Hi, we have an integrator who fits out survey vehicles for one customer site at a time, first for a firm that watches sea cables and harbour approaches. They want an autonomous underwater vehicle from us, about 20 a year, that takes each customer's sensors without a redesign: sonars looking ahead, sideways and down, cameras and probes, 110 kg in all. It has to work at 600 m, reach 10 knots when it must, and survey for three days at 4 knots with everything switched on. At the surface its antennas should stand at least 400 mm clear of its back. If it springs a leak or the computer hangs, it has to come up by itself.

It travels in a 40-foot container with a door 2,340 mm wide and 2,280 mm high, and gets 7.5 m of deck. Keep it under 4 t in air. The ship's crane has one hook, good for 9 t, and two slings with 25 mm shackle pins. Nobody will wait alongside, so reckon with a lift out of the water at 0.4 m/s. On deck the skin will see anything from -10 to 50 °C. Their chargers are made for 520 V batteries. Their own people will change sensors and batteries, with hand tools.

We're a metal and plastics shop. We don't lay up fibre composites and don't wind motors, and I don't want to start either for 20 a year. The parts that we make ourselves should stay under 100,000 euros a vehicle, so go easy on tooling.

The designer's answer:

**What 600 m and three days ask for**

At 600 m the sea presses with 6 MPa. At 10 knots (5.14 m/s) the dynamic pressure is 13.6 kPa. With a drag coefficient of 0.05 on a 1.6 m hull, that makes 1.4 kN of drag and 7 kW of useful thrust.

At 4 knots the same sum gives 0.45 kW. I assume that half the power is lost on the way, so 0.9 kW, and allow 0.5 kW for sensors and computers. Three days then take 101 kWh. A pressure-tolerant battery of 520 V and 46 Ah holds 24 kWh. Four fall short at 96, so there are five, with 120 kWh.

**A hull that floods**

A dry hull would need no foam. But at 1.6 m diameter and 100 MPa hoop stress its aluminium wall would be 48 mm thick, and a 4 m length of it alone would weigh 2.6 t. So the hull floods, and the main electronics stay dry in three small housings. Syntactic foam carries the weight, in 34 blocks beside the frame and five under the tail.

A slimmer hull would drag less. The contents need an envelope of about 7.6 m³, and at 1.2 m diameter that would be over 11 m long. At 1.6 m it is 6.5 m, which fits the deck.

**A skin without composites**

Moulded composite is the usual skin, but we don't lay it up. The panels are PVC sheet, formed over plugs and finished 9 mm thick. Plugs suit 20 sets a year and the cost aim.

PVC grows more than the aluminium frame, by about 50 millionths per kelvin. Over 30 K and the 2.1 m from the fixed rim amidships to the skin's aft end, that is 3.2 mm. So six rims slide 4 mm each way on steel sleeves, and the skin stops 5 mm short of the rotor. The rims are routed from phenolic laminate, and their threads are alike at both ends, so one piece serves port and starboard.

**Lifting it full of water**

At 0.4 m/s the water inside can't run out in time. The slings lean toward one hook, 7 degrees fore and 16 aft. I design for 60.5 kN along the fore sling and 14.6 kN along the aft one. Upright that makes 74 kN, over twice the dry weight. Twelve 90 mm holes in the belly drain the hull.

The backbone is welded 6061-T6: two box rails of 100 x 200 x 8 and seven 15 mm laser-cut webs. If 30 kN hung 0.8 m ahead of the fore eye, the rails would see about 65 MPa at their flood holes, against roughly 110 for welded metal.

The lean also pulls the eyes together with up to 7.4 kN, across the plane of the webs. Two 50 x 12 flat bars hold the webs apart. They sit 495 mm above the rails and the eye 750, so each takes 5.6 kN. Left free over its 1,670 mm it would buckle at 1.8 kN, so it is welded to the two webs it passes. The longest free length is then 820 mm, good for 7.3 kN. That is 1.3 times the load, too little for a lift, so the bars must be 15 mm thick, good for 14 kN.

The yokes are 20 mm stainless plate, with 32 mm holes for the shackle pins.

**Thrust without a shaft seal**

A tail propeller on a shaft needs a gearbox or a large motor, and a seal that wears as it turns. I use a bought ring motor instead: potted stator segments inside, a magnet ring outside, and water in the 3 mm gap. It gives 700 N m at 180 rpm, or 13.2 kW, so the propulsor needs an efficiency of just 53 percent at 10 knots. Its open middle lets the tail's cable pass.

Two rings of twelve laminate pads carry the rotor on ground stainless runners. They leave 0.3 mm of play, so the magnets can't touch the stator. The ten blades sweep 1,380 mm, inside the hull's own outline, where slings and container walls don't reach them.

The rotor ring is sand-cast in A356: cut from plate, it would start as a 175 kg disc. Blades, 200 a year and twisted, are investment-cast.

**Four fins that steer**

A stalled fin of 0.128 m² at 10 knots takes 2 kN, 50 mm behind its stock, which is 100 N m. A 1.25 N m motor with a 160 to 1 strain wave reducer gives 130 N m after losses, and 235 at its peak.

The stock is 316. At its 33 mm circlip groove it sees 420 N m and 119 MPa. At the first pin hole in the fin it sees at most 290 N m and 140 MPa, against a yield of about 205. The notches come on top, so fatigue must be worked out before release. A ball bearing and a needle bearing 105 mm apart take the bending. The needle bearing sees 6.2 kN. The actuators are filled with oil, so their cases carry no depth pressure.

**Antennas, trim and a way up**

A folding mast needs a long slot in the back. Mine slides up 520 mm through the hatch, on a Tr16 x 4 screw, in 26 s. At the peak of 1,200 N the screw asks for about 2.5 N m at 30 percent efficiency, and the gear motor gives 3.

A 70 bar pump moves water in and out of two titanium spheres, some 4.1 m apart, for trim. A 31 kg steel weight hangs on a release magnet. Dropping it gains 27 kg of lift, and a flooded housing loses at most about 13. A trim sphere that fills loses up to 24, but both lose 48, so each needs its own shut-off valve. A leak probe, a watchdog or too much depth lets the weight go.

**Dry housings and cables**

Each housing is a 6061 tube of 240 mm with a 209 mm bore. At 6 MPa it sees about 55 MPa where the seals sit. Inside, a cold plate is wedged against the bore and passes its heat to the sea. Connectors are bought, wet-mate and keyed by circuit. Cables are laid along both sides, in acetal combs.

**Building and servicing it**

The backbone is welded first, in a jig. Yokes, tanks, pump, housings, mast, belly sensors and batteries follow, then the bow sensors, cables, foam and rims. Ring motor and tail frame are built on the bench and bolted on. Then the skin closes, and vanes, fins and blades go on.

Most sensors stand on one M16 stud, and two pins set the heading where it matters. With the port flank and the belly panels off, each battery slides out to port after four screws and its plugs. One nut holds each foam block beside the frame, but those under a rim need the rim off first.

**Check against the brief**

The changes I call for aren't in the model below yet. They must all be settled before it is released.

- 600 m: housings and spheres hold by calculation. The spheres see 6 x 180 / (2 x 5) = 108 MPa, against a yield of 275, and a fifth of their ideal buckling pressure is still 20. The pump reaches 70 bar, and the bought sensors are rated for 1,000 m. To be tested under pressure.
- 10 knots, and three days at 4 knots: enough by calculation, but a drag coefficient of 0.065 would use up the 120 kWh. The drag of arrays, eyes and open holes, and the charge lost to cold and age, must be worked out first. To be tested at sea.
- 110 kg of sensors: met for the weight. At twice that, all of it in the middle of the belly tray gives about 40 MPa against 110, even if the tray's ends turn freely. Some 70 kg is fitted, and two 20 kg trim weights can make way for more. A sensor without the M16 stud, or too wide for its opening, needs new holes in plate and skin. That is a redesign, so the tray must be screwed in, not welded, and a screwed-on cover must close the belly under it; both are then cut to suit the customer.
- Antennas: met over the bare hull, 450 mm above the hatch and 410 above the hull's highest line. Missed over the crest of the modem's fairing, with about 340, and over the fore and aft eyes, with about 315 and 365. The mast tube must be 90 mm longer, for 405 over the fore eye; lowered, the head then stands proud and adds drag.
- Surfacing by itself: not shown until weight and lift are balanced on paper, then to be tested.
- Container door: met, about 1,740 mm wide over the side arrays and 1,694 high over the fore eye.
- Deck: met, 6.5 m.
- Mass: met by calculation. The pieces add up to about 3.7 t of the 4, and 0.2 over the design mass, so the first one must be weighed.
- Crane: met on hook load, 7.6 t of 9, and on shackle pins. The water load at 0.4 m/s is an estimate, to be tested. Jerks from a heaving ship aren't in it and must be added.
- Skin from -10 to 50 °C: met for growth along the hull. Round it, a belly panel grows about 1.2 mm between its outer screws, which is to be tested. Dark paint in strong sun may get hotter, and PVC softens; at 70 °C its last rim would also have to shift by 5.1 mm, but it can slide only 4. So the paint must be a light one.
- 520 V: met, by 520 V batteries and a 600 V charge socket.
- Hand tools: met for the sensors that are screwed on. Missed for the beak camera and the antenna head, which are bonded in, and for the batteries, which weigh 250 kg each, too much to lift by hand. Screws must hold camera and antenna head instead of the bond. The batteries need a hand-cranked lift table that latches to the hull and carries them out; its hold on a moving deck is to be tested.
- Cost: not costed, which must be done before release. Formed panels, shared rim halves, laser-cut webs and the sand-cast rotor serve it.

Two weak spots remain. The bow's line eye is marked for 700 kg straight, but at 45 degrees it is good for only 500 kg or 4.9 kN, well under the 7 kN that I allow for a slanting pull, so it is for steadying only. An M20 eye, good for 860 kg or 8.4 kN at 45 degrees, must replace it, in a wider hole: 2.5 m from the fixed rim, the bow's skin shifts by 3.8 mm over 30 K. The fins have no brake, so only friction in the gear holds them when power is lost. Each fin motor needs one that closes without power, and sums must show that the vehicle surfaces even with its fins locked hard over.

design.py (build123d, millimetres) builds the pieces and their assembly, and ends with product, the parts list, where each made piece names the folder of its shop programs. Its other words: bodies: what moves as one, the first standing still; joins: how the copies of a body hold; joints: a tree, each at 0 in the pose drawn; stops: copies that meet at the end of a range; couples: gears, screws, belts and cables; cables: drawn only; order: each copy with the way it comes from, and how far; show: about six seconds of the product at work; yearly: how many are made in a year; spec: the ratings, loads, sizes and flows of such a product; drives: what moves each axis; tools: tool points with their payload; balances: it walks, flies, swims or balances; unit: two parts of one bought reducer or screw. Part 1 of 5:

FILE: design.py
"""Greyshark Bravo, an autonomous underwater vehicle.

Places are given in the hull's frame: y runs aft from the beak, x to port, z up from the hull's axis.
Angles round the hull run from port over the back.
"""

import functools
import math
from bisect import bisect

from build123d import *


# ---------------------------------------------------------------- Hull and skin
LENGTH = 6500
AXIS = 800  # height of the hull's axis
OFFSETS = [(0, 50), (300, 128), (600, 250), (900, 372), (1200, 480), (1500, 594), (1750, 680), (2000, 741), (2500, 792),
           (3000, 800), (3500, 794), (4000, 771), (4500, 717), (5000, 622), (5500, 482), (6000, 312), (6425, 119)]  # y, radius
BAND = 90  # the fair line is followed in straight lengths up to this
SKIN, CONE_WALL, COVER = 9, 8, 6
BOW_PROUD = 1  # by which the bow, which takes the knocks, is thicker
SEAM, SEAM_Z = 4, 250  # width of the seams, height of the flank seams
BED = 0.15  # bedding compound between curved faces
BEAK_L, BEAK_EDGE, BEAK_SPIGOT = 30, 20, 25
TAIL_CAP_Y, TAIL_CAP_LAP, TAIL_CAP_WALL, DRAIN_D = 6360, 40, 9, 20
INSERT_D, INSERT_L, INSERT_SINK = 7, 8, 0.15  # M6
TAIL_CAP_ANGLES = (45, 135)  # its screws on each half of the cone
SKIN_ANGLES = (-74, -38, -11, 11, 38, 74)  # flush screws on each half of a rim
BELLY_ANGLES = (86, 30)  # below the horizontal: more screws in the belly, which carries the flood water in a lift
SKIN_ROW = 16  # from a ring seam to its screws
COUNTERSINK = {6: 14, 8: 18.6}
HUMP_Y, HUMP_Z = 1690, 600  # nose and axis of the dorsal fairing
HUMP_ARCS = ((140, 55), (850, 35), (4400, 13))  # radius and turn of each arc of its line
HUMP_W, HUMP_ENDS = 532, [(2160, 1675, 150, 10), (2200, 3005, 125, 0)]  # its flange: y of flank and tip, tip's radius, lean of the edge
HUMP_SCREWS = [(103, 1745), (224, 2000), (236, 2340), (187, 2650), (90, 2930)]
AIR_VENT_D, AIR_VENT_Y = 8, 2260  # lets the air out of its crest
BROW, BROW_W = [(85, 1620), (160, 1490), (290, 1425)], 8  # curved vent slot in the forehead
BROW_LEAN = 15  # its walls lean forward with the skin
VENT_D, VENT_AT = 50, (380, 2500)
BOW_VENT_D, BOW_VENTS = 25, [(90, 890), (-8, 975), (188, 975), (270, 890)]  # angle, y
FLOOD_D, FLOOD_X = 90, 130
FORE_FLOOD_Y, AFT_FLOOD_Y = (2450, 2850), (3750, 4100, 4550, 5150)
HATCH_Y, HATCH_L, HATCH_W, HATCH_R = 4505, 830, 340, 60
HATCH_ENDS = [(HATCH_Y - HATCH_L / 2, 0), (HATCH_Y + HATCH_L / 2, -12)]  # y, lean of the edge
HATCH_LAP = 45  # by which it covers the skin
HATCH_SCREW_X, HATCH_SCREW_Y = 148, (4150, 4440, 4660, 4860)
LINE_EYE_AT = (64, 920)  # angle, y
EYE_HOLE_D, EYE_SINK = 62, 12  # the line eye stands on its arm, under the skin, and touches no plastic
SONAR_WINDOW, SONAR_WINDOW_R = [(70, 420), (210, 680), (210, 830)], 40  # in the chin, for a fan 70 degrees wide, 5 up and 15 down
SONAR_WINDOW_LAP, SONAR_WINDOW_FLANGE, SONAR_WINDOW_GAP = 22, 6, 0.5

# ---------------------------------------------------------------- Backbone
WEBS, WEB_T = (1410, 2225, 3060, 3485, 4320, 4745, 5525), 15  # fore faces
RIM_W, RIM_LAND, RIM_THREAD = 60, 4, 24
RIM_AFT = (4, 5, 7)  # rims that lie behind their web
FIXED_RIMS = (3, 7)  # the skin hangs from one rim amidships, the tail cone from the last
SLIDING_RIMS = (0, 1, 2, 4, 5, 6)
RIM_FLOAT, RIM_SLEEVE_D, RIM_SLEEVE_WALL, RIM_SLEEVE_HOLE = 4, 22, 5, 22.25
RIM_WALLS = [SKIN] * len(WEBS) + [CONE_WALL]  # what lies on each rim
RIM_BOLT_ANGLES = (-56, -25, 25, 56)
WEB_GAP, RIM_BOLT_IN, RIM_BORE_IN = 8, 20, 42  # skin to web; web's edge to the bolts and to the rim's bore
RAIL_X, RAIL_W, RAIL_H, RAIL_WALL = 300, 100, 200, 8
RAIL_FLOOD_D, RAIL_FLOODS = 30, 5
WELD_GAP, SECTION_GAP, RELIEF_D = 0.3, 2, 8  # at a cut plate; at an extrusion, which varies by 1; in the corners of its window
JIG_PIN_D, JIG_PIN_AHEAD = 10, 30  # holes in the rails, for the jig's stops that set each web's station
WINDOW_W, WINDOW_Z, WINDOW_R = 470, (-40, 250), 15
KEEL_WINDOW_W, KEEL_WINDOW_TOP, KEEL_WINDOW_Z, END_WINDOW_Z = 540, -140, -500, -340
LIGHTENING_D, LIGHTENING_AT = 130, (430, -390)
POWER_WAY_D, POWER_WAY = 80, (565, -200)
ARRAY_WAY_D, ARRAY_WAY = 40, (600, -108)
END_WAY_D, END_WAY_R, END_WAY_ANGLES = 56, 250, (60, 90, 120, 270)
CHANNEL_X, CHANNEL_W, CHANNEL_H, CHANNEL_WALL = 200, 80, 50, 8  # battery rails
SHELF_W, SHELF_INNER_X = 80, 78
TRAY_Z, TRAY_W, TRAY_FLOOD_D = -395, 300, 50
RELEASE_Y, RELEASE_Z, RELEASE_W = 3280, -520, 120
ANODE_AT, CHARGE_Z = (40, 420), 297  # both under the hatch
BUTTON_D, BUTTON_H, BUTTON_SEAT = 40, 20, 10  # button anodes, one at least on all aluminium that is insulated from the frame
LANE_X, LANE_PITCH, LANES, LANE_D = 205, 24, 11, 20  # cable combs, in pairs: cables are laid in the first, and the second shuts them in
COMB_W, COMB_T, COMB_SCREW_Z, COMB_END = 44, 8, (-56, 268), 14

# ---------------------------------------------------------------- Lifting yokes
YOKE_T, YOKE_W, YOKE_HOLE = 20, 190, 32  # the hole takes the 25 mm pin of a 6.5 t shackle
FORE_EYE_Z, AFT_EYE_Z, EYE_R = 850, 800, 44
FORE_YOKE_Z, AFT_YOKE_Z, YOKE_BOLT_X, YOKE_BOLT_PITCH = 480, 380, 60, 80  # lowest bolts
YOKE_WINDOW, YOKE_WINDOW_R = [(-56, 640), (56, 640), (0, 745)], 10
BRACE = [(0, 430), (135, 670), (135, 695), (0, 768)]  # forward from the yoke, z
BRACE_WINDOW = [(22, 560), (98, 682), (22, 724)]
YOKE_SLOT = 40  # width of the yokes' slots in the skin
FORE_SLING, AFT_SLING = 7, 16  # by which the slings lean toward each other: they meet at one hook
STRUT_X, STRUT_Z, STRUT_W, STRUT_H = 112, 595, 12, 50  # two flat bars, between mast and foam, hold the yokes' webs apart against that pull

# ---------------------------------------------------------------- Buoyancy, batteries and trim
FOAM_GRADE = "syntactic foam 385 kg/m3, glass spheres in epoxy, for 1000 m"
FOAM_PITCH, FOAM_T, FOAM_LAST_T = 205, 204, 185
FOAM_R, FOAM_LAST_R = {"Large": 725, "Medium": 660, "Small": 560}, 505
KEEL_TOP, KEEL_ROD, KEEL_ROD_END = -115, (200, -420), 25  # the keel blocks carry the tail
FORE_KEEL_T, KEEL_HOLE, KEEL_LEAD_D = FOAM_PITCH - 0.5, 16.5, 28  # the first two fill their bay; a funnel in each block leads the rod in
RAIL_CORNER = (RAIL_X + RAIL_W / 2, RAIL_H / 2)
FOAM_STEPS = [(RAIL_CORNER[0], -90), RAIL_CORNER, (255, RAIL_CORNER[1]), (255, 290), (128, 290)]  # inner outline: it sits on the rail, and clears the cables
FOAM_CORNER, FOAM_REBATE = 12, 10  # the rebate clears the welds
FOAM_HOLE, FOAM_SINK_D, FOAM_SINK, FOAM_STUD_IN = 14, 36, 30, 12  # each block slides on a stud of its own, and comes off by one nut
BATTERY_Y, BATTERY_Z = (2430, 2810, 3245, 3690, 4050), -490  # each slides out to port, clear of the rims
BATTERY_W, BATTERY_L, BATTERY_H = 1050, 330, 365
BATTERY_BOLT_Y, BATTERY_SOCKET_Y, BATTERY_SOCKET_D, BATTERY_PLUG_L = 130, 90, 30, 50
RELEASE_D, RELEASE_L, WEIGHT_D, WEIGHT_H, WEIGHT_HOLE = 100, 120, 180, 158, 200
WEIGHT_RECESS, TRANSIT_THREAD = (102, 6), 24  # it centres on the magnet; ashore an M12 screw, taken out at launch, holds it up there
TANK_D, TANK_WALL, TANK_POLE_D = 360, 5, 24
TANK_FLANGE_D, TANK_FLANGE_BORE, TANK_FLANGE_T, TANK_BOLT_R = 430, 335, 10, 200
BOSS_D, BOSS_H, ELBOW_L = 36, 15, 30
PUMP_Y, PUMP_L, PUMP_D, PUMP_HEAD, PUMP_LANTERN = 3700, 320, 110, 80, 60
PUMP_SHELF_Y, PUMP_PORT_Y = 100, (-140, -100)

# ---------------------------------------------------------------- Dry housings
HOUSING_Z, HOUSING_D, HOUSING_BORE, HOUSING_L = 65, 240, 209, 440
HOUSING_SEATS = ((2116, 1), (2880, 1), (4830, -1))  # payload, navigation, power: y of the connector end, and the way it faces
PAYLOAD, NAVIGATION, POWER = range(3)
SADDLES_AT = (85, 355)
SADDLE_PIN_D, SADDLE_PIN_L, SADDLE_PIN_PROUD = 8, 24, 5  # keys each housing, and so the inertial unit, to the frame
SEAL_BORE, CAP_T, CAP_SPIGOT, CAP_BOLT_R = 212, 14, 26, 113
CAP_GROOVE_D, CAP_GROOVE_W, CAP_GROOVES = 206.35, 4.7, (8, 17)  # for O-rings of 3.53 cord, squeezed by a fifth
A, B = 69, 29  # eight sockets, at (A, B) and its mirror images
SOCKET_THREAD, HEAVY_THREAD, SENSOR_THREAD = (15.875, 1.411), (30, 1.5), (16, 2)  # diameter and pitch; the first is 5/8-18 UNF
SOCKET_HEX, SOCKET_STUD = 12, 20
# No plug fits the socket of another circuit, or its own when turned. Shells: thread, across flats, the nose's diameter and length, the plug's
SENSOR_SHELL, SIGNAL_SHELL, FEED_SHELL = (SENSOR_THREAD, None, 12, 12, 20, 32), (SOCKET_THREAD, 22, 19, 14, 28, 45), (SOCKET_THREAD, 24, 22, 14, 30, 45)
HEAVY_SHELL = (HEAVY_THREAD, 36, 26, 20, 44, 62)
CIRCUITS = {"Sensor": (SENSOR_SHELL, (0,)), "Signal": (SIGNAL_SHELL, (0,)), "Feed": (FEED_SHELL, (0, 120)), "Bus": (HEAVY_SHELL, (0, 60)),
            "Charger": (HEAVY_SHELL, (0, 100)), "Motor": (HEAVY_SHELL, (0, 140)), "Tail": (HEAVY_SHELL, (0, 160))}  # shell, angles of its keys
POWER_SOCKETS = {(PAYLOAD, B, -A): "Feed", (NAVIGATION, A, -B): "Feed", (POWER, A, B): "Feed", (POWER, A, -B): "Feed", (POWER, -A, B): "Feed",
                 (POWER, B, A): "Bus", (POWER, -B, A): "Charger", (POWER, B, -A): "Motor", (POWER, -B, -A): "Tail"}  # the others carry signals
PLUG_GRIP = 0.975  # a rubber plug's bore over its socket's diameter
SADDLE_W, SADDLE_H, SADDLE_T, SADDLE_BOLT_X = 350, 132, 40, 150
STRAP_T, STRAP_BEND, LINER_T, LINER_SQUEEZE = 5, 5, 3, 0.5
EARTH_THREAD, CAP_ANODE_Z, BLIND_ANODE_Z = 18, -30, 70  # lug, anodes and the caps' screws seat on bare, masked faces
SHEET_T, SHEET_BEND = 5, 7  # bent brackets
RACK_T, RACK_W, RACK_FROM, RACK_TO = 12, 203, 17, 366  # a cold plate, left bare like its bracket, which earths it to the cap
WEDGE_FROM, WEDGE_ANGLE, WEDGE_DRAW = 66, 2, 6  # two wedges, pasted and drawn in from the blind end, clamp it in the tube and pass its heat to the sea
WEDGE_LUG, WEDGE_BOLT_X, WEDGE_THREAD, PASTE = (74, 8), 82, 14, 0.02  # the lug's inner edge and thickness
RACK_BRACKET_W, RACK_BRACKET_L, RACK_BRACKET_H, RACK_BOLT_X, RACK_BOLT_Y, RACK_BOLT_Z = 90, 37, 47, 25, 26, 31
RACK_SLOTS, RACK_STAGGER, RACK_WAY_X, RACK_WAY_SINK_D = (85, 195, 305), 10, 80, 20
GROMMET_HOLE, GROMMET_T, GROMMET_BORE, GROMMET_L, GROMMET_HEAD, GROMMET_BARB = 12.7, 3, 9.5, 8.7, (14.7, 1.6), 0.4  # 1/2 inch snap bushing
LINKED_SLOTS = (1, 1, 2)  # in each housing, where wires pass through the rack
MODULE_W, MODULE_L, MODULE_BODY, MODULE_H, MODULE_BASE, MODULE_HOLES = 130, 95, 100, 40, 3, (116, 80)
BOARD_T, BOARD_HOLE, SPACER_H = 1.6, 4.3, 10
BOARD_END_PLUG, BOARD_SIDE_PLUG = 25, 45  # from the middle of a board
LEAK_PROBE, LEAK_R = (24, 12, 4), 92  # stuck inside each connector cap, at its lowest point
MODULES = {"Computer": [(0, 1, 1), (1, 1, 1)], "Ethernet switch": [(0, 2, 1), (1, 2, 1)], "Converter": [(0, 0, -1), (1, 0, -1)],
           "Sonar processor": [(0, 1, -1)], "Inertial unit": [(1, 1, -1)], "Contactor unit": [(2, 2, 1)],
           "Main converter": [(2, 1, -1)], "Inverter": [(2, 2, -1)]}  # housing, slot, side
BOARDS = {"Supervisor board": [(0, 0, 1), (1, 0, 1), (2, 0, 1)], "Distribution board": [(2, 1, 1)]}

# ---------------------------------------------------------------- Sensors
STUD_L = 36  # a sensor's M16 stud, which ends in its socket
SENSOR_PIN_D, SENSOR_PIN_L, SENSOR_PIN_IN, SENSOR_PIN_ANGLES = 6, 8, 5, (0, 160)  # two pins near its edge set its heading
PINNED = ("Magnetometer", "Forward sonar", "Laser projector", "Down camera", "Multibeam sonar", "Doppler log", "Field probe")
CAMERA_D, CAMERA_L = 40, 100
BOW_PLATE_Y, BOW_PLATE_D, BOW_SENSOR_R, POST_R, POST_D, POST_THREAD = 1090, 820, 200, 300, 40, 30
ARM_T, ARM_R, ARM_FROM, ARM_BOLT_R = 40, (325, 385), 895, (340, 370)  # takes the line eye's pull to the bow plate and the first web
BOW_BOX_D, BOW_BOX_L = 110, 70
BOW_SENSORS = {"Magnetometer": (45, 330, BOW_SENSOR_R, (90,)), "Hydrophone": (36, 120, BOW_SENSOR_R, (30, 150)),
               "Forward sonar": (170, 130, 250, (270,))}  # diameter, length, radius, angles
PROBE_X, PROBE_Y, PROBE_HOLE = 100, 1560, 70  # the probes stand out of the belly, in the free stream
BELLY_SENSORS = {"Laser projector": (60, 180, 0, 1500), "Down camera": (90, 222, 0, 1630), "Multibeam sonar": (190, 265, 0, 1830), "Doppler log": (170, 325, 0, 2050),
                 "Conductivity probe": (50, 260, PROBE_X, PROBE_Y), "Field probe": (40, 260, -PROBE_X, PROBE_Y)}  # diameter, length, x, y
SENSOR_GAP = 10  # round a sensor in its window
MODEM_Y, MODEM_Z, MODEM_D, MODEM_L = 2320, 560, 110, 275  # under the dorsal fairing
BRACKET_W, BRACKET_H, BRACKET_L, BRACKET_BOLT = 160, 130, 145, (50, 465)
GAUGE_AT = (-55, 340)
BEACON_Y, KEY_Y = 4460, 4545
ARRAY_ANGLE, ARRAY_Y, ARRAY_L, ARRAY_W, ARRAY_T, ARRAY_LIFT = -11, 3060, 1380, 120, 45, 14
ARRAY_CABLE_Y, ARRAY_SEAT, FOOT_W, FOOT_L = 3280, 36, 100, 80

# ---------------------------------------------------------------- Ring motor
ROTOR_Y, ROTOR_W, ROTOR_GAP, SKIN_GAP = 5580, 100, 3, 5  # to the tail cone, and to the skin, which grows
JOURNAL_D, JOURNAL_W, MAGNET_SEAT_D, MAGNET_LIP_D, MAGNET_LIP_W = 744, 19.5, 732, 720, 3.5
RUNNER_D = 780  # a ground steel ring in each face is both journal and thrust collar
CAST_BORE = (708, 714)  # fore and aft, with its draft
ROTOR_HUB_R, ROTOR_RIM_T, ROTOR_HOLLOW, ROTOR_HOLLOW_R = 400, 30, 42, 6  # the hollow cored in its fore face
ROTOR_ANODE_Y, ROTOR_ANODE_ANGLES = 5650, (144, 324)  # flush, between the blades, and opposite each other
MAGNET_BORE, MAGNET_W, POLES = 700, 54, 60
PLATE_D, PLATE_BORE, PLATE_T, REGISTER_D, REGISTER_H = 784, 550, 25, 700, 5
STATOR_D, STATOR_BORE, SEGMENTS, SEGMENT_BOLT_R, SEGMENT_BOLT_ANGLE = 694, 580, 6, 318, 18
SEGMENT_PIN_ANGLE, SEGMENT_PIN_D, SEGMENT_PIN_L = 25, 10, 30  # dowels line up both rings of pads and the stator
SEGMENT_SLOT_L = 12  # a segment takes one dowel in a hole, and the other in a slot that points at it
TERMINAL_R, TERMINAL_W = 230, 50
PADS, PAD_R, PAD_W, PAD_H, PAD_OUTER_R, PAD_PLAY = 12, 361, 70, 33, 388, 0.3
PAD_CROWN_R, PAD_TAPER = 340, (25, 0.1)  # journal and thrust face fall away at both ends, to draw a film of water in either way
MOUNT_R = 300
SEGMENT_COUNTERBORE, SEGMENT_SEAT, PAD_COUNTERBORE, PAD_SEAT = 18, 11, 14, 9  # diameters and depths
PAD_HOLE_D, PAD_SLEEVE_D = 10.2, 10  # a steel sleeve takes the screw's preload off the plastic
BLADES, BLADE_PHASE, BLADE_THREAD = 10, 18, 20
BLADE = [(2, 88, 18, 36, 0), (60, 88, 15, 32, 4), (130, 80, 12, 29, 24), (200, 62, 8, 26, 68), (245, 38, 5, 24, 112),
         (265, 18, 3, 23, 138)]  # span, chord, thickness, pitch angle, skew
BLADE_TAIL = 1.5  # trailing edge
ROOT_BLEND, SPIGOT_BLEND, SPIGOT_SINK = 3, 1.5, 3  # the countersink is this much wider than the spigot's hole
BLADE_FOOT, BLADE_SPIGOT_D, BLADE_SPIGOT_L, BLADE_BOLT = (104, 86, 8), 25, 12, (4, 26)  # bolts: angle and y from the middle
VANES, VANE_SPAN, VANE_CHORDS, VANE_THICK = 6, 370, (100, 50), 0.18
VANE_FOOT, VANE_BOLT_ANGLE, VANE_SPIGOT_D, VANE_SPIGOT_L = (92, 118, 10), 4.2, 30, 7

# ---------------------------------------------------------------- Tail frame and fins
BULKHEAD_Y, BULKHEAD_T, BULKHEAD_BORE = 5720, 20, 200
BOOM_W, BOOM_WALL, BOOM_L, BOOM_WAY_Y, BOOM_WAY_D = 250, 12, 470, 5960, 30
TAIL_BOX_Y, TAIL_BOX, TAIL_ANODE_R = 5820, (180, 130, 165), 250
FIN_Y, FIN_ANGLES, FIN_RANGE, FIN_STOP = 6110, (45, 135, 225, 315), 25, 28
FIN_ROOT, FIN_TIP, FIN_THICK = (347, -125, 340), (820, 90, 200), 0.16  # from the hull's axis, leading edge from the stock, chord
FAIRING_TOP, FAIRING_FOOT, FAIRING_THICK = (345, -125, 340), (130, -175, 400), 0.22
FAIRING_BOLT_X, FAIRING_BOLT_Y, FAIRING_SEAT, FAIRING_WALL, FAIRING_ROOF, FAIRING_RIB = 18, 6020, 30, 4, 14, 22
FAIRING_HOLE_D, FAIRING_SINK_D = 8, 14.5  # wide holes let it centre on the neck
FIN_PINS_Z, FIN_PIN_L, STOP_PIN_Y, STOP_PIN_D, STOP_PIN_L, STOP_PIN_SEAT = (400, 450), 45, 46, 12, 30, 20

# Frameless motor and strain wave reducer of a fin actuator, from their data sheets
MOTOR_OD = 70  # stator's outer diameter
MOTOR_STACK = 18  # length of the lamination stack
MOTOR_LEN = 28  # stator's length over both end windings
MOTOR_GAP_D = 51  # stator's inner diameter
MOTOR_GAP = 0.6  # air gap between rotor and stator
MOTOR_BORE = 40  # rotor's bore
MOTOR_RIM = 2  # bare rim on the stack's end faces, outside the windings
MOTOR_SLOTS = 18  # stator slots
MOTOR_POLES = 20  # rotor poles
MOTOR_HALL = 3  # Hall sensors, hung from a board over the upper windings down to the rotor's magnets; 0 if none
MOTOR_BOARD = 2.5  # height that the sensor board adds at +z
MOTOR_WIRE = 1.8  # phase lead's outer diameter
REDUCER_OD = 110  # circular spline outer diameter, h7
REDUCER_W = 14  # circular spline width
REDUCER_PCD = 100  # its bolt circle
REDUCER_N = 12  # its screws, class 12.9; some makers drill 16 from size 17 up
REDUCER_HOLE = 5.5  # its screw holes
REDUCER_L = 44  # length over all
REDUCER_PD = 81.28  # pitch diameter of the teeth
REDUCER_BOSS = 52  # output boss diameter
REDUCER_BORE = 26  # output boss bore, H7
REDUCER_BPCD = 40  # output bolt circle
REDUCER_BN = 8  # output screws
REDUCER_BHOLE = 5.5  # output screw holes
REDUCER_P = 6.2  # how far the input hub stands above the circular spline
REDUCER_HUB = 31.4  # input hub diameter
REDUCER_SHAFT = 14  # motor shaft bore, H7
REDUCER_KEY = 5  # keyway width; 0: held by set screws alone
REDUCER_KH = 2.3  # keyway depth in the hub
REDUCER_SET = 4  # set screws in the hub, two at 90 degrees

# Fin actuator, z from the hull's axis
CAP_Z, CASE_Z, CAP_TOP, FLANGE_Z, JOINT_Z, SPIGOT_TOP = 66, 76, 94, 125, 148, 157
CASE_D, CASE_MOUTH, SPIGOT_D, FLANGE_D, FLANGE_BOLT_R, CAP_SCREW_R = 100, 76, 124, 165, 73, 44
MOTOR_Z, WINDING_H = 104, (MOTOR_LEN - MOTOR_STACK) / 2
LEAD_POCKET_R, LEAD_POCKET_W, LEAD_POCKET_ARC, LEAD_POCKET_DEPTH = 29, 10, 44, 11  # room in the cap for the phase leads
SEAT_FIT, JOURNAL_FIT = 0.02, 0.01  # G7 and m5
BEARING_BORE, BEARING_D, BEARING_W, BEARING_SHOULDER, BEARINGS_Z = 17, 30, 7, 21, (86, 131)  # 6903
BEARING_SEAT_D, BEARING_JOURNAL_D, BEARING_FLOAT = BEARING_D + SEAT_FIT, BEARING_BORE + JOURNAL_FIT, 0.2  # room under the lower ring
SPLINE_Z, SPLINE_SEAT_D, SPLINE_THREAD = 149, REDUCER_OD + SEAT_FIT, 13  # case and head both centre on the circular spline
SPLINE_TOP, HUB_Z = SPLINE_Z + REDUCER_W, SPLINE_Z - REDUCER_P
CUP_TOP, CUP_BOSS_T, GEAR_RATIO = HUB_Z + REDUCER_L, 0.084 * REDUCER_PD, 160
CUP_PINS, CUP_PIN_D, CUP_PIN_L, CUP_PIN_HOLE = 4, 5, 16, 11  # they carry the torque: 3 kN each at its peak
CUP_PIN_SEAT_D = CUP_PIN_D - SEAT_FIT  # by an undersize reamer; the pin, m6, is 0.03 tight in it
KEY_W, KEY_L, KEY_DEPTH, KEY_Z = REDUCER_KEY, 12, 3, 152  # key DIN 6885
HEAD_FLANGE_TOP, BARREL_D, BARREL_TOP, COLLAR_D, COLLAR_TOP, NECK_D, NECK_BORE = 176, 110, 212, 84, 236, 64, 46
CAVITY_D, CAVITY_TOP, ENCODER_Z, ENCODER_T = 86, 203, 190, 6
STOCK_D, STOCK_END_D, STOCK_TOP, STOCK_FLANGE_D, STOCK_HUB_D, STOCK_SPAN_D = 35, 33, 480, REDUCER_BOSS, 46, 38
BALL_BORE, BALL_D, BALL_W, BALL_Z, BALL_RACE, BALL_SHOULDER, BALL_RELIEF_TOP = 40, 68, 15, 210, 52, 60, 230  # 6008, which locates the stock
NEEDLE_RACE, NEEDLE_D, NEEDLE_W, NEEDLE_Z, NEEDLE_PROUD = 40, 50, 20, 313, 1  # NK 40/20; its inner ring stands out at each end
SEAL_D, SEAL_W = 52, 7
GROOVE_W, GROOVE_DEPTH, CAP_GROOVE_Z, CASE_GROOVE_Z = 2.7, 1.6, 83, 152.5  # for O-rings of 2 cord
GLAND_R, GLAND_Z, GLAND_L, SHAFT_THREAD = 27, 196, 20, 12
SPOT_FACE_D, SPOT_FACE_DEPTH = 22, 1.5  # a flat for the penetrator's face seal

# ---------------------------------------------------------------- Mast
MAST_Y, STROKE = 4190, 520
MAST_D, MAST_WALL, MAST_TOP, MAST_VENT_D, ANTENNA_D, ANTENNA_H, ANTENNA_SPIGOT = 70, 5, 690, 5, 90, 72, 30
MAST_FOOT_Z, MAST_BRACKET_T, MAST_BRACKET_W, MAST_BRACKET_FORE, MAST_BOLT_X = -100, 40, 190, 65, 60
CARRIAGE_T, CARRIAGE_W, CARRIAGE_ENDS, CARRIAGE_SOCKET, CARRIAGE_WAY_D = 50, 180, (-55, 108), 35, 30
GUIDE_D, GUIDE_X, GUIDE_SEAT = 20, 68, 20
GUIDE_BUSH_D, GUIDE_BUSH_PLAY, GUIDE_BUSH_FLANGE, GUIDE_BUSH_L = 25, 0.3, (32, 3), 55
MAST_BUSH_D, MAST_BUSH_PLAY, MAST_BUSH_FLANGE, MAST_BUSH_BOLT_R = 80, 0.8, (102, 6), 45.5
LEAD_Y, LEAD_D, LEAD, LEAD_HUB_D, LEAD_JOURNAL_D, LEAD_BUSH_D = 78, 16, 4, 24, 12, 14  # Tr16 x 4
NUT_D, NUT_L, NUT_FLANGE_D, NUT_FLANGE_T, NUT_BOLT_R = 26, 30, 48, 10, 19
GEAR_MOTOR_D, GEAR_MOTOR_L, GEAR_MOTOR_FLANGE, GEAR_MOTOR_BOLTS, GEAR_SHAFT_D, GEAR_SHAFT_L = 52, 125, 62, 50, 10, 28
BUFFER_THREAD, GEAR_MOTOR_THREAD, KEY_HOLE_D = 20, 14, 8
BUFFER_H, BUFFER_AT, SWITCH_AT, SWITCH_L, MAST_WAY_Z = 20, (66, 62), (-66, -42), 45, 640

# ---------------------------------------------------------------- Fits and fasteners
EDGE, PLAY = 0.5, 0.05  # lead-in chamfer and broken edge; clearance of a sliding or bonded seat
PITCH = {4: 0.7, 5: 0.8, 6: 1, 8: 1.25, 10: 1.5, 12: 1.75, 16: 2}
CLEARANCE = {4: 4.5, 5: 5.5, 6: 6.6, 8: 9, 10: 11, 12: 13.5, 16: 17, 30: 31}
HEAD_D = {4: 7, 5: 8.5, 6: 10, 8: 13, 10: 16, 12: 18, 16: 24}
KEY_SIZE = {4: 3, 5: 4, 6: 5, 8: 6, 10: 8, 12: 10, 16: 14}
M6_WASHER, M6_LARGE_WASHER, M10_WASHER, M10_LARGE_WASHER = (6.4, 12, 1.6), (6.4, 18, 1.6), (10.5, 20, 2), (10.5, 30, 2.5)  # bore, outside, thickness
LOCK_NUTS = {10: (16, 8.4, 3), 16: (24, 14.8, 4.8)}  # across flats, heights of hexagon and collar
SWITCH_NUT, HEAVY_NUT = (12, 18, 6), (HEAVY_THREAD[0], 46, 15)  # thread, across flats, height
M4_THREAD, M5_THREAD, M6_THREAD, END_THREAD = 8, 12, 14, 24  # depths of blind threads
# DIN 471, by shaft: groove's diameter and width, thickness, height of the lugs, width opposite the gap, plier holes, width of a lug, gap
CIRCLIPS = {25: (23.9, 1.3, 1.2, 4.4, 3, 2, 4, 4.2), 35: (33, 1.6, 1.5, 5.6, 3.9, 2.5, 5, 5), 40: (37.5, 1.85, 1.75, 6, 4.4, 2.5, 5, 5.6)}
BORE_CLIP = (71, 2.65, 2.5, 7.8, 6.1, 3, 9)  # DIN 472 for a bore of 68, the same sizes but a lug's width
CLIP_PLAY = 0.1  # between a plate and the groove behind it
LUG_HOLE, LUG_W, LUG_T, LUG_END, LUG_TUBE, LUG_BORE, LUG_BARREL = 10.5, 16, 2, 28, 9, 7, 13  # ring terminal, 25 mm2
CABLE_BEND = 3.3  # radius, in diameters

UP = (Align.CENTER, Align.CENTER, Align.MIN)
DOWN = (Align.CENTER, Align.CENTER, Align.MAX)
FLIP = Rot(0, 180, 0)
SIDES = (1, -1)  # port, starboard
HULL = Pos(0, 0, AXIS)
MERIDIAN = Plane((0, 0, 0), x_dir=(0, 0, -1), z_dir=(1, 0, 0))  # sketches of radius and y

# ---------------------------------------------------------------- The hull's lines
WEB_FACES = [(y, y + WEB_T) for y in WEBS] + [(BULKHEAD_Y, BULKHEAD_Y + BULKHEAD_T)]
RIM_GAPS = [RIM_FLOAT * (k in SLIDING_RIMS) for k in range(len(WEB_FACES))]
RIMS = [back + RIM_GAPS[k] if k in RIM_AFT else front - RIM_GAPS[k] - RIM_W for k, (front, back) in enumerate(WEB_FACES)]  # fore faces
FAIR_LINE = Edge.make_spline(OFFSETS)
LOFTING = [tuple(FAIR_LINE @ (k / 500))[:2] for k in range(501)]
BREAKS = sorted([0, *RIMS, *(y + RIM_W for y in RIMS), ROTOR_Y, ROTOR_Y + ROTOR_W, OFFSETS[-1][0]])
STATIONS = [a + (b - a) * k / n for a, b in zip(BREAKS, BREAKS[1:]) for n in [1 if a == ROTOR_Y else math.ceil((b - a) / BAND)] for k in range(n)] + BREAKS[-1:]


def between(rows, y):
    k = min(max(bisect([row[0] for row in rows], y), 1), len(rows) - 1)
    (y0, r0), (y1, r1) = rows[k - 1], rows[k]
    return r0 + (r1 - r0) * (y - y0) / (y1 - y0)


@functools.cache
def lines(depth):
    """The hull's line, so far below its surface."""
    return [(y, between(LOFTING, y) - depth * math.hypot(1, (between(LOFTING, y + 20) - between(LOFTING, y - 20)) / 40)) for y in STATIONS]


def radius(y, depth=0):
    return between(lines(depth), y)


def slope(y):
    return radius(y + 0.5) - radius(y - 0.5)


def profile(y0, y1, depth=0):
    return [(radius(y, depth), y) for y in (y0, *(s for s in STATIONS if y0 + 0.1 < s < y1 - 0.1), y1)]


def fore(y):
    """A frame across the hull that faces the bow."""
    return Plane((0, y, 0), x_dir=(1, 0, 0), z_dir=(0, -1, 0)).location


def aft(y):
    return Plane((0, y, 0), x_dir=(-1, 0, 0), z_dir=(0, 1, 0)).location


def radial(angle):
    return Rot(0, 90 - angle, 0)


def on_skin(angle, y, lean=None):
    """A frame on the hull's surface: z outward, y aft."""
    return radial(angle) * Pos(0, y, radius(y)) * Rot(math.degrees(math.atan(slope(y) if lean is None else lean)), 0, 0)


def on_back(x, y, lift=0):
    return on_skin(math.degrees(math.acos(x / radius(y))), y) * Pos(0, 0, lift)


def polar(r, angles, z=0):
    return [Rot(0, 0, a) * Pos(r, 0, z) for a in angles]


def evenly(count, start=0):
    return [start + 360 * k / count for k in range(count)]


def pairs(points, z=0):
    """Each point and its mirror image to starboard."""
    return [Pos(side * x, y, z) for x, y in points for side in SIDES]


def corners(w, l, z=0):
    return pairs([(w / 2, -l / 2), (w / 2, l / 2)], z)


def within(frames, places):
    return [frame * place for frame in frames for place in places]


def lifted(places, z):
    return [place * Pos(0, 0, z) for place in places]


def sunk(places, d):
    """Where countersunk screws seat."""
    return lifted(places, -(COUNTERSINK[d] - 2.24 * d) / 2)


# ---------------------------------------------------------------- Sizes that follow, and hole patterns
WEB_R = [math.floor(min(radius(y, SKIN) for y in (*faces, rim, rim + RIM_W)) - WEB_GAP) for faces, rim in zip(WEB_FACES, RIMS)]
SCREW_ROW = [round(y + RIM_W / 2 - 24 * slope(y + RIM_W / 2)) for y in RIMS]  # the screws lean with the skin
FORE_SEAM, AFT_SEAM, VANE_Y = SCREW_ROW[0], SCREW_ROW[3], SCREW_ROW[7]
SKIN_END, CONE_START, ROTOR_MIDDLE = ROTOR_Y - SKIN_GAP, ROTOR_Y + ROTOR_W + ROTOR_GAP, ROTOR_Y + ROTOR_W / 2
ARRAY_LEAN = (radius(SCREW_ROW[4]) - radius(AFT_SEAM)) / (SCREW_ROW[4] - AFT_SEAM)
ARRAY_FEET = [on_skin(ARRAY_ANGLE, SCREW_ROW[k], ARRAY_LEAN) for k in (3, 4)]
ARRAY_SPAN = (ARRAY_FEET[1].position - ARRAY_FEET[0].position).length
ARRAY_CABLE = ARRAY_FEET[0] * Pos(0, ARRAY_CABLE_Y - AFT_SEAM, 0)
RAIL_L = WEBS[6] - WEBS[0] - WEB_T
CHANNEL_L = WEBS[4] - WEBS[1] - WEB_T
STRUT_L = WEBS[5] - WEBS[2] - WEB_T
SHELF_Z, SHELF_L = -RAIL_H / 2, 2 * RAIL_X - RAIL_W - WELD_GAP
SHELF_TOP = SHELF_Z + WEB_T
TRAY_L = WEBS[1] - WEBS[0] - WEB_T
TRAY_Y = WEBS[1] - TRAY_L / 2
RELEASE_WAY_Z = RELEASE_Z - RELEASE_L / 2
TANK_R = TANK_D / 2
TANK_POLE = TANK_FLANGE_T / 2 + math.sqrt(TANK_R ** 2 - (TANK_POLE_D / 2) ** 2)
POST_L = WEBS[0] - BOW_PLATE_Y - WEB_T
PLATE_Y = WEBS[6] + WEB_T
STATOR_L = BULKHEAD_Y - PLATE_Y - 2 * (PLATE_T + REGISTER_H)
PAD_THRUST = ROTOR_Y - PLATE_Y - PLATE_T - PAD_PLAY
BOOM_Y = BULKHEAD_Y + BULKHEAD_T
MAST_BRACKET_AFT = WEBS[4] - MAST_Y
CARRIAGE_Z = MAST_FOOT_Z + MAST_BRACKET_T + BUFFER_H
MAST_HEAD_Z = CARRIAGE_Z + CARRIAGE_T + STROKE + BUFFER_H
MAST_SOCKET_Z = CARRIAGE_Z + CARRIAGE_T - CARRIAGE_SOCKET
GUIDE_Z = MAST_FOOT_Z + MAST_BRACKET_T - GUIDE_SEAT
GUIDE_L = MAST_HEAD_Z + GUIDE_SEAT - GUIDE_Z - 0.2
LEAD_L = MAST_HEAD_Z - MAST_FOOT_Z - 1.5  # from its thrust shoulder to the top of its hub
SET_SCREW_Z = 24
CLIP_Z = NEEDLE_Z + NEEDLE_W + NEEDLE_PROUD
NECK_TOP = FAIRING_TOP[0]
SHAFT_TOP = SPLINE_TOP - 0.3
FIN_SOCKET_L = STOCK_TOP - FIN_ROOT[0] + 3
KEEL_TO = WEBS[5] + WEB_T + 2 * FOAM_T + FOAM_LAST_T
KEEL_ROD_L = KEEL_TO - WEBS[4] + 2 * KEEL_ROD_END
FOAM_STUD_L = {size: round(r - RAIL_CORNER[0]) for size, r in FOAM_R.items()}  # from under the block's face to inside the rail
RIM_SLEEVE_L = RIM_W + 2 * RIM_FLOAT
HUMP_R = HUMP_ARCS[1][0] - (HUMP_ARCS[1][0] - HUMP_ARCS[0][0]) * math.sin(math.radians(HUMP_ARCS[0][1]))
STRAP_R, STRAP_LEG = HOUSING_D / 2 + LINER_T - LINER_SQUEEZE, HOUSING_Z - SHELF_TOP - SADDLE_H


def skin_holes(k, angles=SKIN_ANGLES):
    """The skin's screws on the port half of a rim."""
    holes = []
    for angle in angles:
        if k in (3, 4) and abs(angle) == abs(ARRAY_ANGLE):
            holes.append(on_skin(angle, SCREW_ROW[k], ARRAY_LEAN))
        else:
            holes += [on_skin(angle, SCREW_ROW[k] + row) for row in ((-SKIN_ROW, SKIN_ROW) if k in (0, 3) else (0,))]
    return holes


def holes_in(y0, y1, z0, z1):
    return [at for k in range(7) for at in skin_holes(k) if y0 < at.position.Y < y1 and z0 < at.position.Z < z1]


def belly_holes(k, way):
    """The belly's own screws on the port half of a rim: -1 as they lie, 1 upside down."""
    return [at for at in skin_holes(k, [way * angle for angle in BELLY_ANGLES]) if at.position.Y > FORE_SEAM and abs(at.position.Z) > SEAM_Z]


def vane_holes(angles):
    return [on_skin(a + side * VANE_BOLT_ANGLE, VANE_Y) for a in angles for side in SIDES]


def rim_holes(k):
    """Tapped alike at both ends, so that a half serves on either side."""
    return lifted(skin_holes(k) + belly_holes(k, -1) + belly_holes(k, 1) if k < 7 else vane_holes((-60, 0, 60)), -RIM_WALLS[k])


def rim_bolts(k, z=0):
    return polar(WEB_R[k] - RIM_BOLT_IN, [a + half for half in (0, 180) for a in RIM_BOLT_ANGLES], z)


def yoke_bolts(lowest, z=0):
    return pairs([(YOKE_BOLT_X, lowest + k * YOKE_BOLT_PITCH) for k in range(3)], z)


BOW_SCREWS = lifted(within([Pos(), FLIP], holes_in(0, FORE_SEAM, -AXIS, AXIS)), BOW_PROUD)
FORE_TOP_SCREWS = holes_in(FORE_SEAM, AFT_SEAM, SEAM_Z, AXIS)
AFT_TOP_SCREWS = holes_in(AFT_SEAM, SKIN_END, SEAM_Z, AXIS)
BELLY_SCREWS = {way: [at for k in range(7) for at in belly_holes(k, way)] for way in (-1, 1)}
FORE_BELLY_SCREWS = FORE_TOP_SCREWS + [at for at in BELLY_SCREWS[1] if at.position.Y < AFT_SEAM]
AFT_BELLY_SCREWS = AFT_TOP_SCREWS + [at for at in BELLY_SCREWS[1] if at.position.Y > AFT_SEAM]
SIDE_SCREWS = holes_in(FORE_SEAM, SKIN_END, -SEAM_Z, SEAM_Z)
HUMP_HOLES = [on_back(side * x, y) for side in SIDES for x, y in HUMP_SCREWS]
AIR_VENT = Pos(0, AIR_VENT_Y, HUMP_Z + HUMP_R)
HATCH_HOLES = [on_back(side * HATCH_SCREW_X, y) for side in SIDES for y in HATCH_SCREW_Y]
HATCH_STUDS = [on_back(0, y, BED + COVER) for y in (BEACON_Y, KEY_Y)]
LINE_EYE = on_skin(*LINE_EYE_AT) * Pos(0, 0, -EYE_SINK)
EYE_HOLE = LINE_EYE * Pos(0, 0, EYE_SINK + 2 * BOW_PROUD)
ARM = radial(LINE_EYE_AT[0]) * Plane((ARM_T / 2, 0, 0), x_dir=(0, 0, 1), z_dir=(-1, 0, 0)).location
ARM_SEAT = ARM.inverse() * LINE_EYE
ARM_ENDS = [Pos(r, WEBS[0], ARM_T / 2) * Rot(-90, 0, 0) for r in ARM_BOLT_R]
ARM_BOLTS = [at for r in ARM_BOLT_R for at in polar(r, LINE_EYE_AT[:1])]
BELLY_HOLES = [(Pos(x, y, radius(y) + 20), d) for x, y, d in ((0, BELLY_SENSORS["Laser projector"][3], BELLY_SENSORS["Laser projector"][0] + 2 * SENSOR_GAP),
                                                             (PROBE_X, PROBE_Y, PROBE_HOLE))]
CONE_HALVES = [radial(a) for a in FIN_ANGLES[1::2]]
CONE_VANE_ANGLES = (15, 75, 135)
CONE_VANE_HOLES, CONE_VANE_SEATS = vane_holes(CONE_VANE_ANGLES), [on_skin(a, VANE_Y) for a in CONE_VANE_ANGLES]
CONE_NECKS = [radial(a) * Pos(0, FIN_Y, radius(FIN_Y)) for a in (0, 90, 180)]
FAIRING_HOLES = [on_back(side * FAIRING_BOLT_X, FAIRING_BOLT_Y) for side in SIDES]
CONE_FAIRING_HOLES = [at for at in within([radial(a) for a in (0, 90, 180)], FAIRING_HOLES) if at.position.Z > 0]
CONE_CAP_HOLES = [on_skin(a, TAIL_CAP_Y - TAIL_CAP_LAP / 2) for a in TAIL_CAP_ANGLES]
BLADE_SEAT = on_skin(90, ROTOR_MIDDLE)
BLADE_HOLES = [on_skin(90 + side * BLADE_BOLT[0], ROTOR_MIDDLE + side * BLADE_BOLT[1]) for side in SIDES]
BLADE_NOSES = [Pos(0, 0, span) * Rot(0, 0, pitch - 90) * Pos(0, skew - chord / 2) for span, chord, _, pitch, skew in BLADE]
BLADE_TURNS = [radial(a) for a in evenly(BLADES, BLADE_PHASE)]
BLADE_FOOT_HOLES = lifted(within([BLADE_SEAT.inverse()], BLADE_HOLES), BED + BLADE_FOOT[2])
VANE_SEAT = on_skin(90, VANE_Y)
VANE_FOOT_HOLES = lifted(within([VANE_SEAT.inverse()], vane_holes([90])), BED + VANE_FOOT[2])

COMB_HOLES = pairs([(LANE_X, z) for z in COMB_SCREW_Z], WEB_T)
COMB_LAYERS = [[Pos(LANE_X, 0, COMB_T) * FLIP, Pos(-LANE_X, 0, 0)], [Pos(LANE_X, 0, COMB_T), Pos(-LANE_X, 0, 2 * COMB_T) * FLIP]]  # open inboard, open outboard
BRACKET_HOLES = pairs([BRACKET_BOLT], WEB_T)
BLOCK_BOLTS = pairs([(SHELF_INNER_X, 0)])  # of a trim weight or an anode
ANODE_SEATS = within(pairs([ANODE_AT]), [Rot(0, 0, 90)])
MAST_BOLTS = pairs([(MAST_BOLT_X, z + MAST_BRACKET_T / 2) for z in (MAST_FOOT_Z, MAST_HEAD_Z)])
TANK_BOLTS = polar(TANK_BOLT_R, evenly(6))
POSTS = polar(POST_R, evenly(4, 45))
MOUNTS = polar(MOUNT_R, evenly(SEGMENTS, 30))
SHELF_HOLES, SHELF_TAPS = pairs([(SADDLE_BOLT_X, 0)], WEB_T), lifted(BLOCK_BOLTS, WEB_T)
BATTERY_BOLTS = pairs([(CHANNEL_X, side * BATTERY_BOLT_Y) for side in SIDES])
CHANNEL_HOLES = [Pos(0, 0, y + side * BATTERY_BOLT_Y - WEBS[1] - WEB_T) * Rot(90, 0, 0) for y in BATTERY_Y for side in SIDES]
RAIL_HOLES = [Pos(0, -RAIL_H / 2, RAIL_L * (k + 0.5) / RAIL_FLOODS) * Rot(90, 0, 0) for k in range(RAIL_FLOODS)]
JIG_PINS = [Pos(-RAIL_W / 2, 0, y - JIG_PIN_AHEAD - WEBS[0] - WEB_T) * Rot(0, -90, 0) for y in WEBS[1:6]]
CAP_BOLTS = polar(CAP_BOLT_R, evenly(6))
SOCKET_WAYS = [(sx * a, sz * b) for a, b in ((A, B), (B, A)) for sx in SIDES for sz in SIDES]
SOCKETS = [Pos(x, z, CAP_T) for x, z in SOCKET_WAYS]
RACK = Plane((0, -RACK_T / 2, -CAP_SPIGOT), x_dir=(1, 0, 0), z_dir=(0, 1, 0)).location
RACK_BRACKET = Pos(0, 0, RACK_T)
RACK_BRACKET_HOLES = [Pos(side * RACK_BOLT_X, 0, RACK_BOLT_Z) * Rot(-90, 0, 0) for side in SIDES] + pairs([(RACK_BOLT_X, RACK_BOLT_Y)])
RACK_BOLTS = within([RACK_BRACKET], RACK_BRACKET_HOLES)  # two into the cap, two into the rack
WEDGE_BOLTS = [Pos(side * WEDGE_BOLT_X, RACK_TO, RACK_T / 2) * Rot(-90, 0, 0) for side in SIDES]
WEDGE_HOLE = WEDGE_BOLTS[0] * Pos(0, 0, WEDGE_DRAW + WEDGE_LUG[1])
EARTH_HOLE, CAP_ANODE, BLIND_ANODE = (Pos(0, z, CAP_T) for z in (0, CAP_ANODE_Z, BLIND_ANODE_Z))
TAIL_ANODES = within(polar(TAIL_ANODE_R, (0, 180)), [FLIP])
ROTOR_ANODES = [on_skin(a, ROTOR_ANODE_Y) * Pos(0, 0, -BUTTON_H) for a in ROTOR_ANODE_ANGLES]
MODULE_BOLTS = corners(*MODULE_HOLES)
SEGMENT_TURNS = [Rot(0, 0, a) for a in evenly(SEGMENTS)]
SEGMENT_BOLTS = polar(SEGMENT_BOLT_R, (-SEGMENT_BOLT_ANGLE, SEGMENT_BOLT_ANGLE))
SEGMENT_PINS = polar(SEGMENT_BOLT_R, (-SEGMENT_PIN_ANGLE, SEGMENT_PIN_ANGLE))
PAD_SEATS = polar(PAD_R, evenly(PADS, 15), PLATE_T)
BOOM_FACES = [radial(a) * Pos(0, -BOOM_Y, BOOM_W / 2) for a in evenly(4, 90)]
FLANGE_BOLTS = polar(FLANGE_BOLT_R, evenly(6))
HEAD_BOLTS = polar(FLANGE_BOLT_R, evenly(3, 90))
CASE_BOLTS = polar(CAP_SCREW_R, evenly(4, 45))
SPLINE_BOLTS = polar(REDUCER_PCD / 2, evenly(REDUCER_N))
CUP_BOLTS = polar(REDUCER_BPCD / 2, evenly(REDUCER_BN))
CUP_PIN_SEATS = polar(REDUCER_BPCD / 2, evenly(CUP_PINS, 180 / REDUCER_BN))
STOCK_FACE = Pos(0, 0, CUP_TOP) * FLIP
CAP_GLAND = Pos(0, -GLAND_R, CAP_Z) * FLIP
MOTOR_SEAT = Pos(0, 0, MOTOR_Z + MOTOR_STACK) * Rot(0, 0, -80) * FLIP  # its middle lead lies over the gland
HEAD_GLAND = Pos(0, SPOT_FACE_DEPTH - BARREL_D / 2, GLAND_Z) * Rot(90, 0, 0)
KEY_SEAT = Plane((0, REDUCER_SHAFT / 2 - KEY_DEPTH, KEY_Z), x_dir=(0, 0, 1), z_dir=(0, 1, 0)).location
FIN_SOCKET = Pos(0, 0, FIN_ROOT[0]) * FLIP
FIN_PINS = [Pos(0, 0, z) * Rot(0, 90, 0) for z in FIN_PINS_Z]
STOP_PINS = [Pos(0, side * STOP_PIN_Y) for side in SIDES]
GUIDES = pairs([(GUIDE_X, 0)])
MAST_VENT = Pos(0, MAST_D / 2, MAST_TOP - MAST_SOCKET_Z - ANTENNA_SPIGOT - MAST_VENT_D) * Rot(-90, 0, 0)
BUSH_BOLTS = polar(MAST_BUSH_BOLT_R, evenly(3, 30))
NUT_BOLTS = within([Pos(0, LEAD_Y)], polar(NUT_BOLT_R, evenly(4, 45)))

MOTOR_BOLTS = within([Pos(0, LEAD_Y)], corners(GEAR_MOTOR_BOLTS, GEAR_MOTOR_BOLTS))
BRACKET_END_HOLES = [Pos(side * MAST_BOLT_X, MAST_BRACKET_AFT, MAST_BRACKET_T / 2) * Rot(-90, 0, 0) for side in SIDES]
KEY_HOLE = Pos(0, MAST_BRACKET_AFT, SET_SCREW_Z) * Rot(-90, 0, 0)
BATTERY_SOCKETS = [Pos(BATTERY_W / 2, side * BATTERY_SOCKET_Y, POWER_WAY[1] - BATTERY_Z) * Rot(0, 90, 0) for side in SIDES]
TUBE_BOLTS = CAP_BOLTS + within([Pos(0, 0, -HOUSING_L) * FLIP], CAP_BOLTS)
POST_ENDS = [Pos(0, 0, POST_L), FLIP]
SET_SCREW = Pos(0, LEAD_HUB_D / 2, MAST_HEAD_Z + SET_SCREW_Z - MAST_FOOT_Z - MAST_BRACKET_T - 1) * Rot(-90, 0, 0)
SADDLE_HOLES = [Pos(side * SADDLE_BOLT_X, SADDLE_H, SADDLE_T / 2) * Rot(-90, 0, 0) for side in SIDES]
SADDLE_FEET = [Pos(side * SADDLE_BOLT_X, 0, SADDLE_T / 2) * Rot(90, 0, 0) for side in SIDES]
SADDLE_PIN = Pos(0, HOUSING_Z - SHELF_TOP - HOUSING_D / 2, SADDLE_T / 2) * Rot(-90, 0, 0)
TUBE_PIN_HOLE = Pos(0, -HOUSING_D / 2, -SADDLES_AT[0]) * Rot(90, 0, 0)
BOW_SEATS = {name: polar(r, angles, WEB_T) for name, (_, _, r, angles) in BOW_SENSORS.items()}
TRAY_SEATS = {name: [Pos(x, y - TRAY_Y) * FLIP] for name, (_, _, x, y) in BELLY_SENSORS.items()}
RACK_WAYS = pairs([(RACK_WAY_X, y + RACK_STAGGER / 2) for y in RACK_SLOTS])
MODEM_BRACKET = Pos(0, WEBS[1] + WEB_T, MODEM_Z) * FLIP
MODEM_HOLE = Pos(0, MODEM_Y - WEBS[1] - WEB_T, 0)
MODEM_BRACKET_BOLTS = [Pos(side * BRACKET_BOLT[0], 0, MODEM_Z - BRACKET_BOLT[1]) * Rot(-90, 0, 0) for side in SIDES]
MAGNET_Y = ROTOR_Y + JOURNAL_W + MAGNET_LIP_W
RUNNER_SEAT_D = RUNNER_D + 2 * PLAY
ROTOR_BORES = [(RUNNER_SEAT_D, ROTOR_Y, ROTOR_Y + JOURNAL_W), (MAGNET_LIP_D, ROTOR_Y + JOURNAL_W, MAGNET_Y),
               (MAGNET_SEAT_D, MAGNET_Y, ROTOR_Y + ROTOR_W - JOURNAL_W), (RUNNER_SEAT_D, ROTOR_Y + ROTOR_W - JOURNAL_W, ROTOR_Y + ROTOR_W)]


def slot(index, side):
    """The seat of a module on a rack, above or below its plate."""
    return Pos(0, RACK_SLOTS[index], RACK_T) if side > 0 else Pos(0, RACK_SLOTS[index] + RACK_STAGGER, 0) * FLIP


RACK_HOLES = within([slot(k, side) for k in range(3) for side in SIDES], MODULE_BOLTS)


def bay(k, *slices):
    """The middles of slices of foam, counted from a web: aft of it from 0, ahead of it from -1."""
    return [WEBS[k] + WEB_T * (n >= 0) + (n + 0.5) * FOAM_PITCH for n in slices]


FOAM_Y = {"Large": bay(1, 0, 1, 2, 3) + bay(2, 0, 1) + bay(3, 0, 1, 2, 3), "Medium": bay(1, -2, -1) + bay(4, 0, 1), "Small": bay(1, -3) + bay(5, 0, 1)}
FOAM_TAPS = [Pos(RAIL_W / 2, 0, y - WEBS[0] - WEB_T) * Rot(0, 90, 0) for y in sorted(sum(FOAM_Y.values(), []))]


def sensor_pins(name):
    return polar((BOW_SENSORS | BELLY_SENSORS)[name][0] / 2 - SENSOR_PIN_IN, SENSOR_PIN_ANGLES) if name in PINNED else []


def pin_holes(seats):
    """For the pins of the sensors on a plate."""
    return [at for name, places in seats.items() for at in within(places, sensor_pins(name))]


def web_taps(k):
    """The tapped holes of a web, by thread."""
    taps = {10: rim_bolts(k, WEB_T) + {1: BRACKET_HOLES, 4: within(ANODE_SEATS, SHELF_TAPS)}.get(k, [])}
    return taps | ({8: lifted(TANK_BOLTS, WEB_T)} if k in (0, 6) else {6: COMB_HOLES})


# ---------------------------------------------------------------- Features
def holes(places, d, depth=None, sink=None):
    """A countersink starts 1 mm out, to run clear of a curved face."""
    with Locations(*lifted(places, 1 if sink else 0)):
        if sink:
            CounterSinkHole(d / 2, sink / 2 + 1, depth + 1, 90)
        else:
            Hole(d / 2, depth)


def pockets(places, d, depth):
    with Locations(*places):
        Cylinder(d / 2, depth, align=DOWN, mode=Mode.SUBTRACT)


def blind_threads(places, d, depth):
    """Tapped to depth, and drilled three pitches further."""
    pockets(lifted(places, 1), d, depth + 1)
    pockets(places, d - PITCH[d], depth + 3 * PITCH[d])


def drill_points(places, d, depth):
    """The cone at the floor of a wide drilled hole."""
    with Locations(*lifted(places, -depth)):
        Cone(0, d / 2, 0.3 * d, align=DOWN, mode=Mode.SUBTRACT)
